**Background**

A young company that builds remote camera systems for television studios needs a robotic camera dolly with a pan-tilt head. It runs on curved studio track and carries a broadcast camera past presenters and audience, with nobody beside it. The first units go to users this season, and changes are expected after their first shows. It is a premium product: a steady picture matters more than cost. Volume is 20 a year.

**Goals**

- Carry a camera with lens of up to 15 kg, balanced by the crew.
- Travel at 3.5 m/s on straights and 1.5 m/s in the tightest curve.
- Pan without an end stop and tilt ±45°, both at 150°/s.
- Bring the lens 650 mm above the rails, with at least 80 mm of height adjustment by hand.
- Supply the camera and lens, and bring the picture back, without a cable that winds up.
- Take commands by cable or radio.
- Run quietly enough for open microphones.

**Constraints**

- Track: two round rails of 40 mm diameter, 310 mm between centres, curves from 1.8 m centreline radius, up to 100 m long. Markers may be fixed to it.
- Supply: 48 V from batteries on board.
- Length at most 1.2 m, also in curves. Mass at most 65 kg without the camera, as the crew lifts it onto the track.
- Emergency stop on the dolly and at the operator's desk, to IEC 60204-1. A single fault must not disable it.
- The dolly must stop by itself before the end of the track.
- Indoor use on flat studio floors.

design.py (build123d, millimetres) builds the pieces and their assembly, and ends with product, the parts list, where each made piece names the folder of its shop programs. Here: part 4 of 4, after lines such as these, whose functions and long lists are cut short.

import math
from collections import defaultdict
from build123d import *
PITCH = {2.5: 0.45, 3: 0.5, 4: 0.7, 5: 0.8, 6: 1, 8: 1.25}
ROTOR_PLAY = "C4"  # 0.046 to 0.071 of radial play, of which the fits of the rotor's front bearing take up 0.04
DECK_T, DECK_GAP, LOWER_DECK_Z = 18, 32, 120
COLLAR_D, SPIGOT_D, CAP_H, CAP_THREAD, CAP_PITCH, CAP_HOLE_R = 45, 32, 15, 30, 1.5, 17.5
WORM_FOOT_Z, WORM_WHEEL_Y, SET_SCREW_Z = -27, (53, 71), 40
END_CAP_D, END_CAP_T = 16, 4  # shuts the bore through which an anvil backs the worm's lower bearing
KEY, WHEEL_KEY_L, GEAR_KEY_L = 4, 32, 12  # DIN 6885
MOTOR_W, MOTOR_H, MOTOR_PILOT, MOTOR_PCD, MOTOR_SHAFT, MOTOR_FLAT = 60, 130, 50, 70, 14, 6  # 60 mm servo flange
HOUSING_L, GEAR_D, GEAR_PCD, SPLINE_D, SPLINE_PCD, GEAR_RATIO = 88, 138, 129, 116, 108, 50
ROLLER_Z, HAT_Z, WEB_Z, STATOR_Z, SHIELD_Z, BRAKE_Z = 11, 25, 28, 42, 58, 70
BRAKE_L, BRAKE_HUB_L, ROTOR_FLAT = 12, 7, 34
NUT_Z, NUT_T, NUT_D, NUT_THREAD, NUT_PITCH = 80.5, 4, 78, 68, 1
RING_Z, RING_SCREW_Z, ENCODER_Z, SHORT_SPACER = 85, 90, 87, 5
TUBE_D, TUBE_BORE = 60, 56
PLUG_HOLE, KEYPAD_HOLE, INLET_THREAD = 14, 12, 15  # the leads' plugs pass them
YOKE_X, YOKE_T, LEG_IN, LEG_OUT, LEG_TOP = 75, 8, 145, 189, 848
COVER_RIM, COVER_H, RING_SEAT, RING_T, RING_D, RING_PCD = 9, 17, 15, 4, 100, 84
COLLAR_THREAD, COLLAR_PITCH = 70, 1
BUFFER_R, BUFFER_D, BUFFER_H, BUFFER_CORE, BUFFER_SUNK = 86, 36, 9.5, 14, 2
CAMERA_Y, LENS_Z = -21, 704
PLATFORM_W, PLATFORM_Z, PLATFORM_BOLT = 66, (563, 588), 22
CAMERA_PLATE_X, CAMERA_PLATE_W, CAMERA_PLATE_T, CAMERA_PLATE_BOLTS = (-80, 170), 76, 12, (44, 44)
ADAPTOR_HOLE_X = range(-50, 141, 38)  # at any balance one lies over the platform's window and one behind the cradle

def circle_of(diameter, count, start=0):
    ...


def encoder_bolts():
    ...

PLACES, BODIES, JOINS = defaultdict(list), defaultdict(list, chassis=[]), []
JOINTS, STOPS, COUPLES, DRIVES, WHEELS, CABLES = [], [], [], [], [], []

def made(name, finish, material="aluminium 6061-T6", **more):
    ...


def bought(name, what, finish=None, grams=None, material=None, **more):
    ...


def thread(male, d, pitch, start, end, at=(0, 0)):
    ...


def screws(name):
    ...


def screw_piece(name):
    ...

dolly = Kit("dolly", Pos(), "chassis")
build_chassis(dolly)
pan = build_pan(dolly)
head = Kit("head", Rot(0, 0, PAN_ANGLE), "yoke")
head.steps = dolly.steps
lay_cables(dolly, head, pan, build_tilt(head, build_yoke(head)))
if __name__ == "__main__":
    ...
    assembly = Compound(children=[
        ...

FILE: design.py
        *screws("Cap screw M5x16"),  # Cap screw M5x16
        *screws("Cap screw M6x20"),  # Cap screw M6x20
        *screws("Cap screw M6x55"),  # Cap screw M6x55
        *screws("Countersunk screw M3x8"),  # Countersunk screw M3x8
        *screws("Countersunk screw M4x12"),  # Countersunk screw M4x12
        *screws("Countersunk screw M4x16"),  # Countersunk screw M4x16
        *screws("Countersunk screw M4x25"),  # Countersunk screw M4x25
        *screws("Countersunk screw M4x30"),  # Countersunk screw M4x30
        *screws("Countersunk screw M5x20"),  # Countersunk screw M5x20
        *screws("Countersunk screw M6x20"),  # Countersunk screw M6x20
        *screws("Countersunk screw M6x25"),  # Countersunk screw M6x25
        *screws("Set screw M3x4"),  # Set screw M3x4
        *screws("Set screw M4x5"),  # Set screw M4x5
        *screws("Set screw M6x8"),  # Set screw M6x8
        *screws("Slotted countersunk screw M5x16"),  # Slotted countersunk screw M5x16
        *screws("Slotted screw M5x20"),  # Slotted screw M5x20
    ])

    GREY, SILVER, BLACK = "#77756f anodised aluminium", "#c4c0ba anodised aluminium", "#141416 anodised aluminium"
    STRAIN_WAVE = "strain wave reducer unit with sealed crossed roller output bearing, hat type, 50:1, 138 mm, large bore"
    WORM_SET = "worm reducer set, 25 mm centres, 3.5:1, hollow-input worm and bronze wheel"
    SERVO = "servo motor 48 V 400 W 1.27 N m 11 A, 4000 rpm at most, 60 mm flange, with absolute multi-turn encoder and brake"
    TORQUE_MOTOR = "frameless brushless motor 48 V 230 W, 1.45 N m at 6 A, 2.4 N m peak at 10 A, 115 mm"
    BRAKE = "spring-applied hollow brake 48 V 5 W 1 N m, 112 mm"
    ENCODER = "dual inductive absolute ring encoder 3.3 V 0.25 W, 2 x 19 bit, SPI, 112 mm"
    SLIP_RING = "flanged slip ring, 6 x 10 A, 12 x 2 A and one 75 ohm coaxial channel for 3G-SDI, gold contacts"
    CAMERA = "broadcast camera 12 V 40 W with zoom lens, viewfinder and tripod adaptor"
    product = {
        "name": "Rail camera dolly with pan-tilt head",
        "yearly": 20,
        "pieces": dict([
            *(made(name, GREY) for name in ("Upper deck", "Lower deck", "Saddle")),
            *(made(name, SILVER) for name in (
                "Spacer", "Left end wall", "Right end wall", "Connector panel", "Bogie plate", "Left outer plate", "Right outer plate", "Left inner plate", "Right inner plate",
                "Tie", "Left gear case", "Right gear case", "Motor flange", "Pan housing", "Pan base", "Pan panel", "Pan tube", "Output flange", "Bearing shield",
                "Upper brace", "Lower brace", "Clamp", "Tilt housing", "Tilt back plate", "Tilt tube", "Trunnion", "Cradle rod", "Bearing sleeve")),
            *(made(name, BLACK) for name in ("Lid", "Idler core", "Drive core", "Pan cover", "Hub", "Tilt cover", "Idler block", "Cheek", "Platform", "Camera plate")),
            *(made(name, BLACK, "aluminium 7075-T6") for name in ("Yoke frame", "Cradle frame")),
            *(made(name, "stainless steel", "stainless steel 303") for name in ("Axle", "Drive shaft", "Rocker sleeve")),
            *(made(name, "stainless steel", "stainless steel 420") for name in ("Rocker pin", "Inner seal track", "Outer seal track")),
            *(made(name, "aluminium", "aluminium 5052-H32") for name in ("Equipment plate", "Battery strap")),
            *(made(name, "green plastic", "FR4") for name in ("Main board", "Axis board")),
            made("Pivot housing", BLACK, threads=[thread(True, CAP_THREAD, CAP_PITCH, DECK_GAP + DECK_T + 2.5, DECK_GAP + DECK_T + 11)]),
            made("Bore ring", BLACK, threads=[thread(False, COLLAR_THREAD, COLLAR_PITCH, 0, RING_T)]),
            made("Tube collar", BLACK, threads=[thread(True, COLLAR_THREAD, COLLAR_PITCH, 0, RING_T)]),
            made("Pivot cap", BLACK, threads=[thread(False, CAP_THREAD, CAP_PITCH, 0, 9)]),
            made("Kingpin", GREY, "aluminium 7075-T6"),
            made("Rotor shaft", GREY, "aluminium 7075-T6", threads=[thread(True, NUT_THREAD, NUT_PITCH, NUT_Z + 0.5, NUT_Z + NUT_T)]),
            made("Rotor nut", SILVER, threads=[thread(False, NUT_THREAD, NUT_PITCH, 0, NUT_T)]),
            made("Tub", "black paint", "aluminium 5052-H32"),
            made("End washer", "bronze", "phosphor bronze"),
            made("Rocker collar", "black plastic", "acetal (POM)"),
            made("Tread", "black rubber", "TPU"),
            *(screw_piece(name) for name in PLACES if "screw M" in name),
            *(bought(f"Bearing {number} {ring}", f"BEARING {number}") for number in ("6001", "6802", "6902", "6804", "608") for ring in ("outer", "inner")),
            *(bought(f"Bearing {number} {ring}", f"ball bearing {number}-2RZ/{play}, with non-contact seals", "steel", grams) for number, play, ring, grams in (
                ("61814", ROTOR_PLAY, "outer", 85), ("61814", ROTOR_PLAY, "inner", 50), ("61810", "C3", "outer", 32), ("61810", "C3", "inner", 20))),
            *(bought(f"Dowel {size}", f"ISO2338 {size}") for size in ("4x16", "5x12")),
            bought("Stop pin", "hardened dowel pin ISO 8734 6x24", "steel", 5.3, "bearing steel 100Cr6"),
            *(bought(f"Clinch nut M{m}", f"CLINCH M{m}") for m in (3, 4)),
            *(bought(f"Nut M{m}", f"panel nut M{m}x1", "nickel", m / 9, threads=[thread(False, m, 1, 0, 2.7)]) for m in (12, 15, 19)),
            bought("Washer M8", "ISO7089 M8", "stainless steel"),
            bought("Tie washer", "washer 8.4x20x2 A2", "stainless steel", 4),
            bought("Gear washer", "washer DIN 440 R 5.5x18x2 A2", "stainless steel", 4),
            bought("Worm shim", "shim pack 27x31.8, leaves of 0.05 to 0.5, chosen for 0.03 to 0.08 of end float", "steel", 1),
            bought("Board spacer", "spacer sleeve 3.2x6x8", "nickel", 1),
            bought("Short spacer", "spacer sleeve 3.2x6x5", "nickel", 0.7),
            bought("Socket washer", "insulating washer for a size 2B socket", "#2b58b8 plastic", 0.2, "PA6"),
            bought("Charger washer", "insulating washer for a size 1B socket", "#b8402b plastic", 0.1, "PA6"),
            bought("Wheel key", f"parallel key DIN 6885 A 4x4x{WHEEL_KEY_L}", "steel", 4),
            bought("Gear key", f"parallel key DIN 6885 A 4x4x{GEAR_KEY_L}", "steel", 1.5),
            bought("Rocker bush", "wrapped plain bush ISO 3547 12x14x10, bronze-backed, PTFE-lined", "bronze", 3),
            bought("Shaft seal 16", "shaft seal 16x22x4 NBR", "black rubber", 2, "rubber NBR"),
            bought("End cap", f"sealing end cap {END_CAP_D}x{END_CAP_T} NBR, with a steel insert", "black rubber", 1.5, "rubber NBR"),
            bought("Shaft seal 60", "shaft seal 60x70x7 NBR", "black rubber", 12, "rubber NBR"),
            bought("Shaft seal 62", "shaft seal 62x70x4 NBR, without spring", "black rubber", 6, "rubber NBR"),
            bought("Shaft seal 75", "shaft seal 75x90x4 NBR, without spring", "black rubber", 11, "rubber NBR"),
            bought("Drive inlet", "push-pull socket size 2B with its keyed elbow plug, 2 pins of 15 A and 4 of 2 A", "nickel", 50, threads=[thread(True, INLET_THREAD, 1, 0, -16)]),
            bought("Tilt buffer", "round stop 36x9.5, urethane 90 Shore A bonded to a 14 mm steel core tapped M8", "black rubber", 19, threads=[thread(False, 8, PITCH[8], -BUFFER_SUNK, BUFFER_H)]),
            bought("Bore grommet", "split cable grommet with strain relief, for a 56 mm hole and two 6 mm cables", "black rubber", 18, "rubber EPDM"),
            bought("Cable clip", "self-adhesive snap-in cable guide for 6 mm cable", "black plastic", 0.6, "PA6"),
            bought("Battery pad", "self-adhesive foam strip 36x150x3", "black rubber", 2, "foam"),
            bought("Worm", WORM_SET, "steel", 120, threads=[{**thread(False, 4, 0.7, 0, 0), "from": [11.3, 0, SET_SCREW_Z], "to": [MOTOR_FLAT, 0, SET_SCREW_Z]}]),
            bought("Worm wheel", WORM_SET, "bronze", 85),
            bought("Travel motor", SERVO, "black paint", 1150),
            bought("Travel motor shaft", SERVO, "steel", 350),
            bought("Stator", TORQUE_MOTOR, "copper", 400),
            bought("Rotor", TORQUE_MOTOR, "steel", 190),
            bought("Circular spline", STRAIN_WAVE, "steel", 440, threads=[thread(False, 4, PITCH[4], 0, 9.5, at) for at in circle_of(SPLINE_PCD, 8)]),
            bought("Flexspline", STRAIN_WAVE, "steel", 130),
            bought("Wave generator", STRAIN_WAVE, "steel", 190),
            bought("Output bearing outer", STRAIN_WAVE, "steel", 530),
            bought("Brake", BRAKE, "blackened steel", 230, threads=[thread(False, 3, PITCH[3], BRAKE_Z + BRAKE_L, BRAKE_Z + BRAKE_L - 8, at) for at in encoder_bolts()]),
            bought("Brake disc", BRAKE, "steel", 60),
            bought("Encoder", ENCODER, "green plastic", 22),
            bought("Motor encoder ring", ENCODER, "aluminium", 30),
            bought("Output encoder ring", ENCODER, "aluminium", 20,
                   threads=[{**thread(False, 3, PITCH[3], 0, 0), "from": [TUBE_D / 2 + 4, 0, RING_SCREW_Z], "to": [TUBE_D / 2, 0, RING_SCREW_Z]}]),
            bought("Slip ring", SLIP_RING, "black plastic", 180),
            bought("Slip ring rotor", SLIP_RING, "brass", 50),
            bought("Keypad", "self-adhesive membrane keypad with three keys and five lamps", "#2c2e3a plastic", 4),
            bought("Battery", "lithium battery pack 48 V 5 Ah 30 A with remote switch input, protection board, thermistor and fuse", "#23407a plastic", 1350),
            bought("Travel amplifier", "servo amplifier 48 V 15 A, CAN, with limit and quick-stop inputs, brake output and two safe torque off inputs that cut the brake output too", "black paint", 220),
            bought("Contactor", "contactor 48 V 60 A, coil 12 V 3 W, with mirror and auxiliary contacts, on a fuse block: main 60 A, travel 2 x 20 A, head 2 x 10 A, converter and charger 5 A",
                   "grey plastic", 320),
            bought("Safety relay", "safety relay 12 V 2.5 W, PL e: two pulsed channels, feedback loop, monitored reset, one instant and two off-delayed contacts of 3 A, set to 3.5 s",
                   "#d8b820 plastic", 180),
            bought("Converter", "DC-DC converter 48 V to 12 V 100 W, short-circuit proof", "aluminium", 140),
            bought("Radio", "radio modem 2.4 GHz 12 V 2 W, with a safety receiver (PL d) and its two stop contacts", "grey plastic", 110),
            bought("Antenna", "puck antenna 2.4 GHz, M12 stud", "black plastic", 35, threads=[thread(True, 12, 1, 0, -14)]),
            bought("Video socket", "BNC bulkhead socket 75 ohm, M12", "nickel", 14, threads=[thread(True, 12, 1, 0, -14)]),
            *(bought(name, f"inductive sensor M12x1 12 V 0.1 W, PNP, normally {rest}", "nickel", 20, threads=[thread(True, 12, 1, 26, -14)])
              for name, rest in (("End sensor", "closed"), ("Curve sensor", "open"))),
            *(bought(name, f"push-pull socket size 2B with its keyed plug, {pins}", "nickel", 45, threads=[thread(True, 15, 1, 0, -16)])
              for name, pins in (("Motor connector", "4 pins of 15 A"), ("Encoder connector", "8 pins of 10 A"))),
            *(bought(name, f"push-pull socket size 2B, {pins} pins", "nickel", 16, threads=[thread(True, 15, 1, 0, -16)]) for name, pins in (("Control socket", 10), ("Service socket", 7))),
            bought("Charging socket", "push-pull socket size 1B, 7 pins, 7 A", "nickel", 10, threads=[thread(True, 12, 1, 0, -14)]),
            bought("Button plate", "yellow plate 38 mm for a 19 mm emergency stop button", "#f0c010 plastic", 1, "PA6"),
            bought("Stop button", "emergency stop palm button 30 mm, red, latching, three-pole, 19 mm thread, positive opening, 48 V 5 A", "#c01818 plastic", 30, threads=[thread(True, 19, 1, 0, -14)]),
            bought("Lamp", "indicator LED 3 mm green, 2 V 10 mA", "green plastic", 0.2),
            bought("Tripod screw", "tripod screw 3/8-16 x 1/2", "stainless steel", 13, threads=[thread(True, 9.525, 1.5875, 0, -13)]),
            bought("Camera adaptor", CAMERA, "black paint", 800,
                   threads=[thread(False, 9.525, 1.5875, PLATFORM_Z[1] + CAMERA_PLATE_T - LENS_Z, PLATFORM_Z[1] + CAMERA_PLATE_T - LENS_Z + 12, (x, 0)) for x in ADAPTOR_HOLE_X]),
            bought("Camera body", CAMERA, "#2e3033 paint", 6500, prop=True),
            bought("Lens", CAMERA, "black paint", 1750, prop=True),
            bought("Front glass", CAMERA, "#10181c plastic", 40, "glass", prop=True),
            bought("Lens hood", CAMERA, "black rubber", 130, prop=True),
            bought("Viewfinder", CAMERA, "#55585c paint", 650, prop=True),
        ]),
        "bodies": dict(BODIES),
        # Screws are set with medium thread locker, but for those of the lids, straps and settings; the gear cases' faces and plugs take flange sealant.
        # A clamp screw at 4.5 N m gives 4 kN, and its clamp holds 600 N; with 15 kg balanced, one carries 100 N.
        "joins": JOINS,
        # The camera's two level balance settings (platform slot, tripod screws) stand clamped and are no joints
        "joints": sorted(JOINTS, key=lambda joint: ("chassis pivot bogie yoke carriage cheeks".split().index(joint["on"].split()[-1]))),
        "stops": STOPS,
        "couples": COUPLES,
        "drives": DRIVES,
        "rolls": {"along": [1, 0, 0], "wheels": WHEELS, "driven_by": "near left outer wheel"},
        "tools": [{"on": "Camera plate-1", "at": head.point(0, CAMERA_Y, LENS_Z), "payload_kg": 15}],
        "carries": [{"on": ["Camera plate-1"], "newtons": 150}],
        # 48 V, 52 A peak: both batteries (2 x 4 mm2, 30 A each) -> main fuse and contactor -> a fuse for each branch: the two travel amplifiers (2.5 mm2, 15 A peak each),
        #   the pan board and, through the slip ring, the tilt board (1 mm2, 6 A rated and 10 A peak each). Braking energy flows back into the batteries.
        #   The converter and the charging socket (0.75 mm2, 5 A fuses) lie at the contactor's inlet, ahead of the contacts.
        # 12 V, 8 A: converter -> main board, safety relay, radio, the three track sensors and, through the slip ring and the trunnion, the camera.
        # Each travel motor: one cable for its phases (1.5 mm2), one for encoder and brake, through the end wall to its amplifier.
        # Each axis board drives its motor (10 A peak) and brake, and reads the dual encoder and the keypad. Should the contactor open while it brakes,
        #   a suppressor diode clamps the rail, and above 57 V it shorts the phases.
        # CAN: main board -> both amplifiers, the pan board and, through the slip ring, the tilt board.
        # Camera: its video runs through the trunnion and the slip ring's coaxial channel to the video socket (on radio, a transmitter rides on the camera);
        #   zoom, focus and iris come the same way by RS-422 from the main board.
        # Stop circuit, hard-wired, two channels that the safety relay pulses and compares: each runs through a pole of the panel button to the control socket.
        #   A control cable brings it back through the operator's button; the radio's key plug, in its place, through a contact of the radio. With no plug it is open.
        #   A short or break in one channel, or a welded contactor (by its mirror contact), bars the next start, and each start needs a reset from the operator.
        # Stop category 1: when a channel opens, GO falls at once. The amplifiers ramp down at 1.3 m/s2 (80 N from the two wheels, 3.1 s from full speed), pan and tilt in 0.1 s.
        #   After 3.5 s RUN A (contactor, amplifiers' first torque off inputs) and RUN B (their second; the axis boards' gate drivers and brake switches, through optocouplers) fall,
        #   whatever the controllers do, and the brakes close on standing drives. Logic, radio and camera stay on.
        #   The panel button's third pole is the main switch of both batteries; the contactor's auxiliary contact bridges it until the ramp is over. A charger's plug bars travel.
        # Each end sensor bars travel toward its own end, by the amplifiers' limit inputs. Its steel flag, 20 wide, lies in its lane alone, unbroken over the last 8 m of the track;
        #   a stop from full speed takes 6.7 (6.15 of ramp, 0.2 of delay, 0.35 of bogie ahead of the sensor). A broken lead reads as a flag. The track ends in sprung buffers.
        # Curves: with 15 kg the dolly tips at 3.7 m/s2, with the tilt axis at its highest at 3.5. It is held to 1.8 m/s, which is 1.8 m/s2 on the tightest curve, unless the curve sensor
        #   sees the steel strip that is laid along straights and ends 6 m before each curve; slowing from 4 m/s takes 5.1. Speed times the gyro's yaw rate is kept under 2 m/s2 as well.
        #   A slow run after each laying charts curves and ends; the speed is held to that chart too, and to 1.8 m/s without one.
        # A drawn cable holds all the cores of its run, and only the outer plugs are drawn
        "cables": CABLES,
        "order": dolly.steps,
        "show": [{"move": {"near left outer wheel": 540, "pan": -60, "tilt": 20}, "seconds": 2},
                 {"move": {"near left outer wheel": -360, "pan": 130, "tilt": -35}, "seconds": 2.5},
                 {"move": {"near left outer wheel": 0, "pan": 0, "tilt": 0}, "seconds": 1.5}],
        "spec": {"grams": 48000, "size": [1000, None, LEG_TOP], "volts": 48},
    }
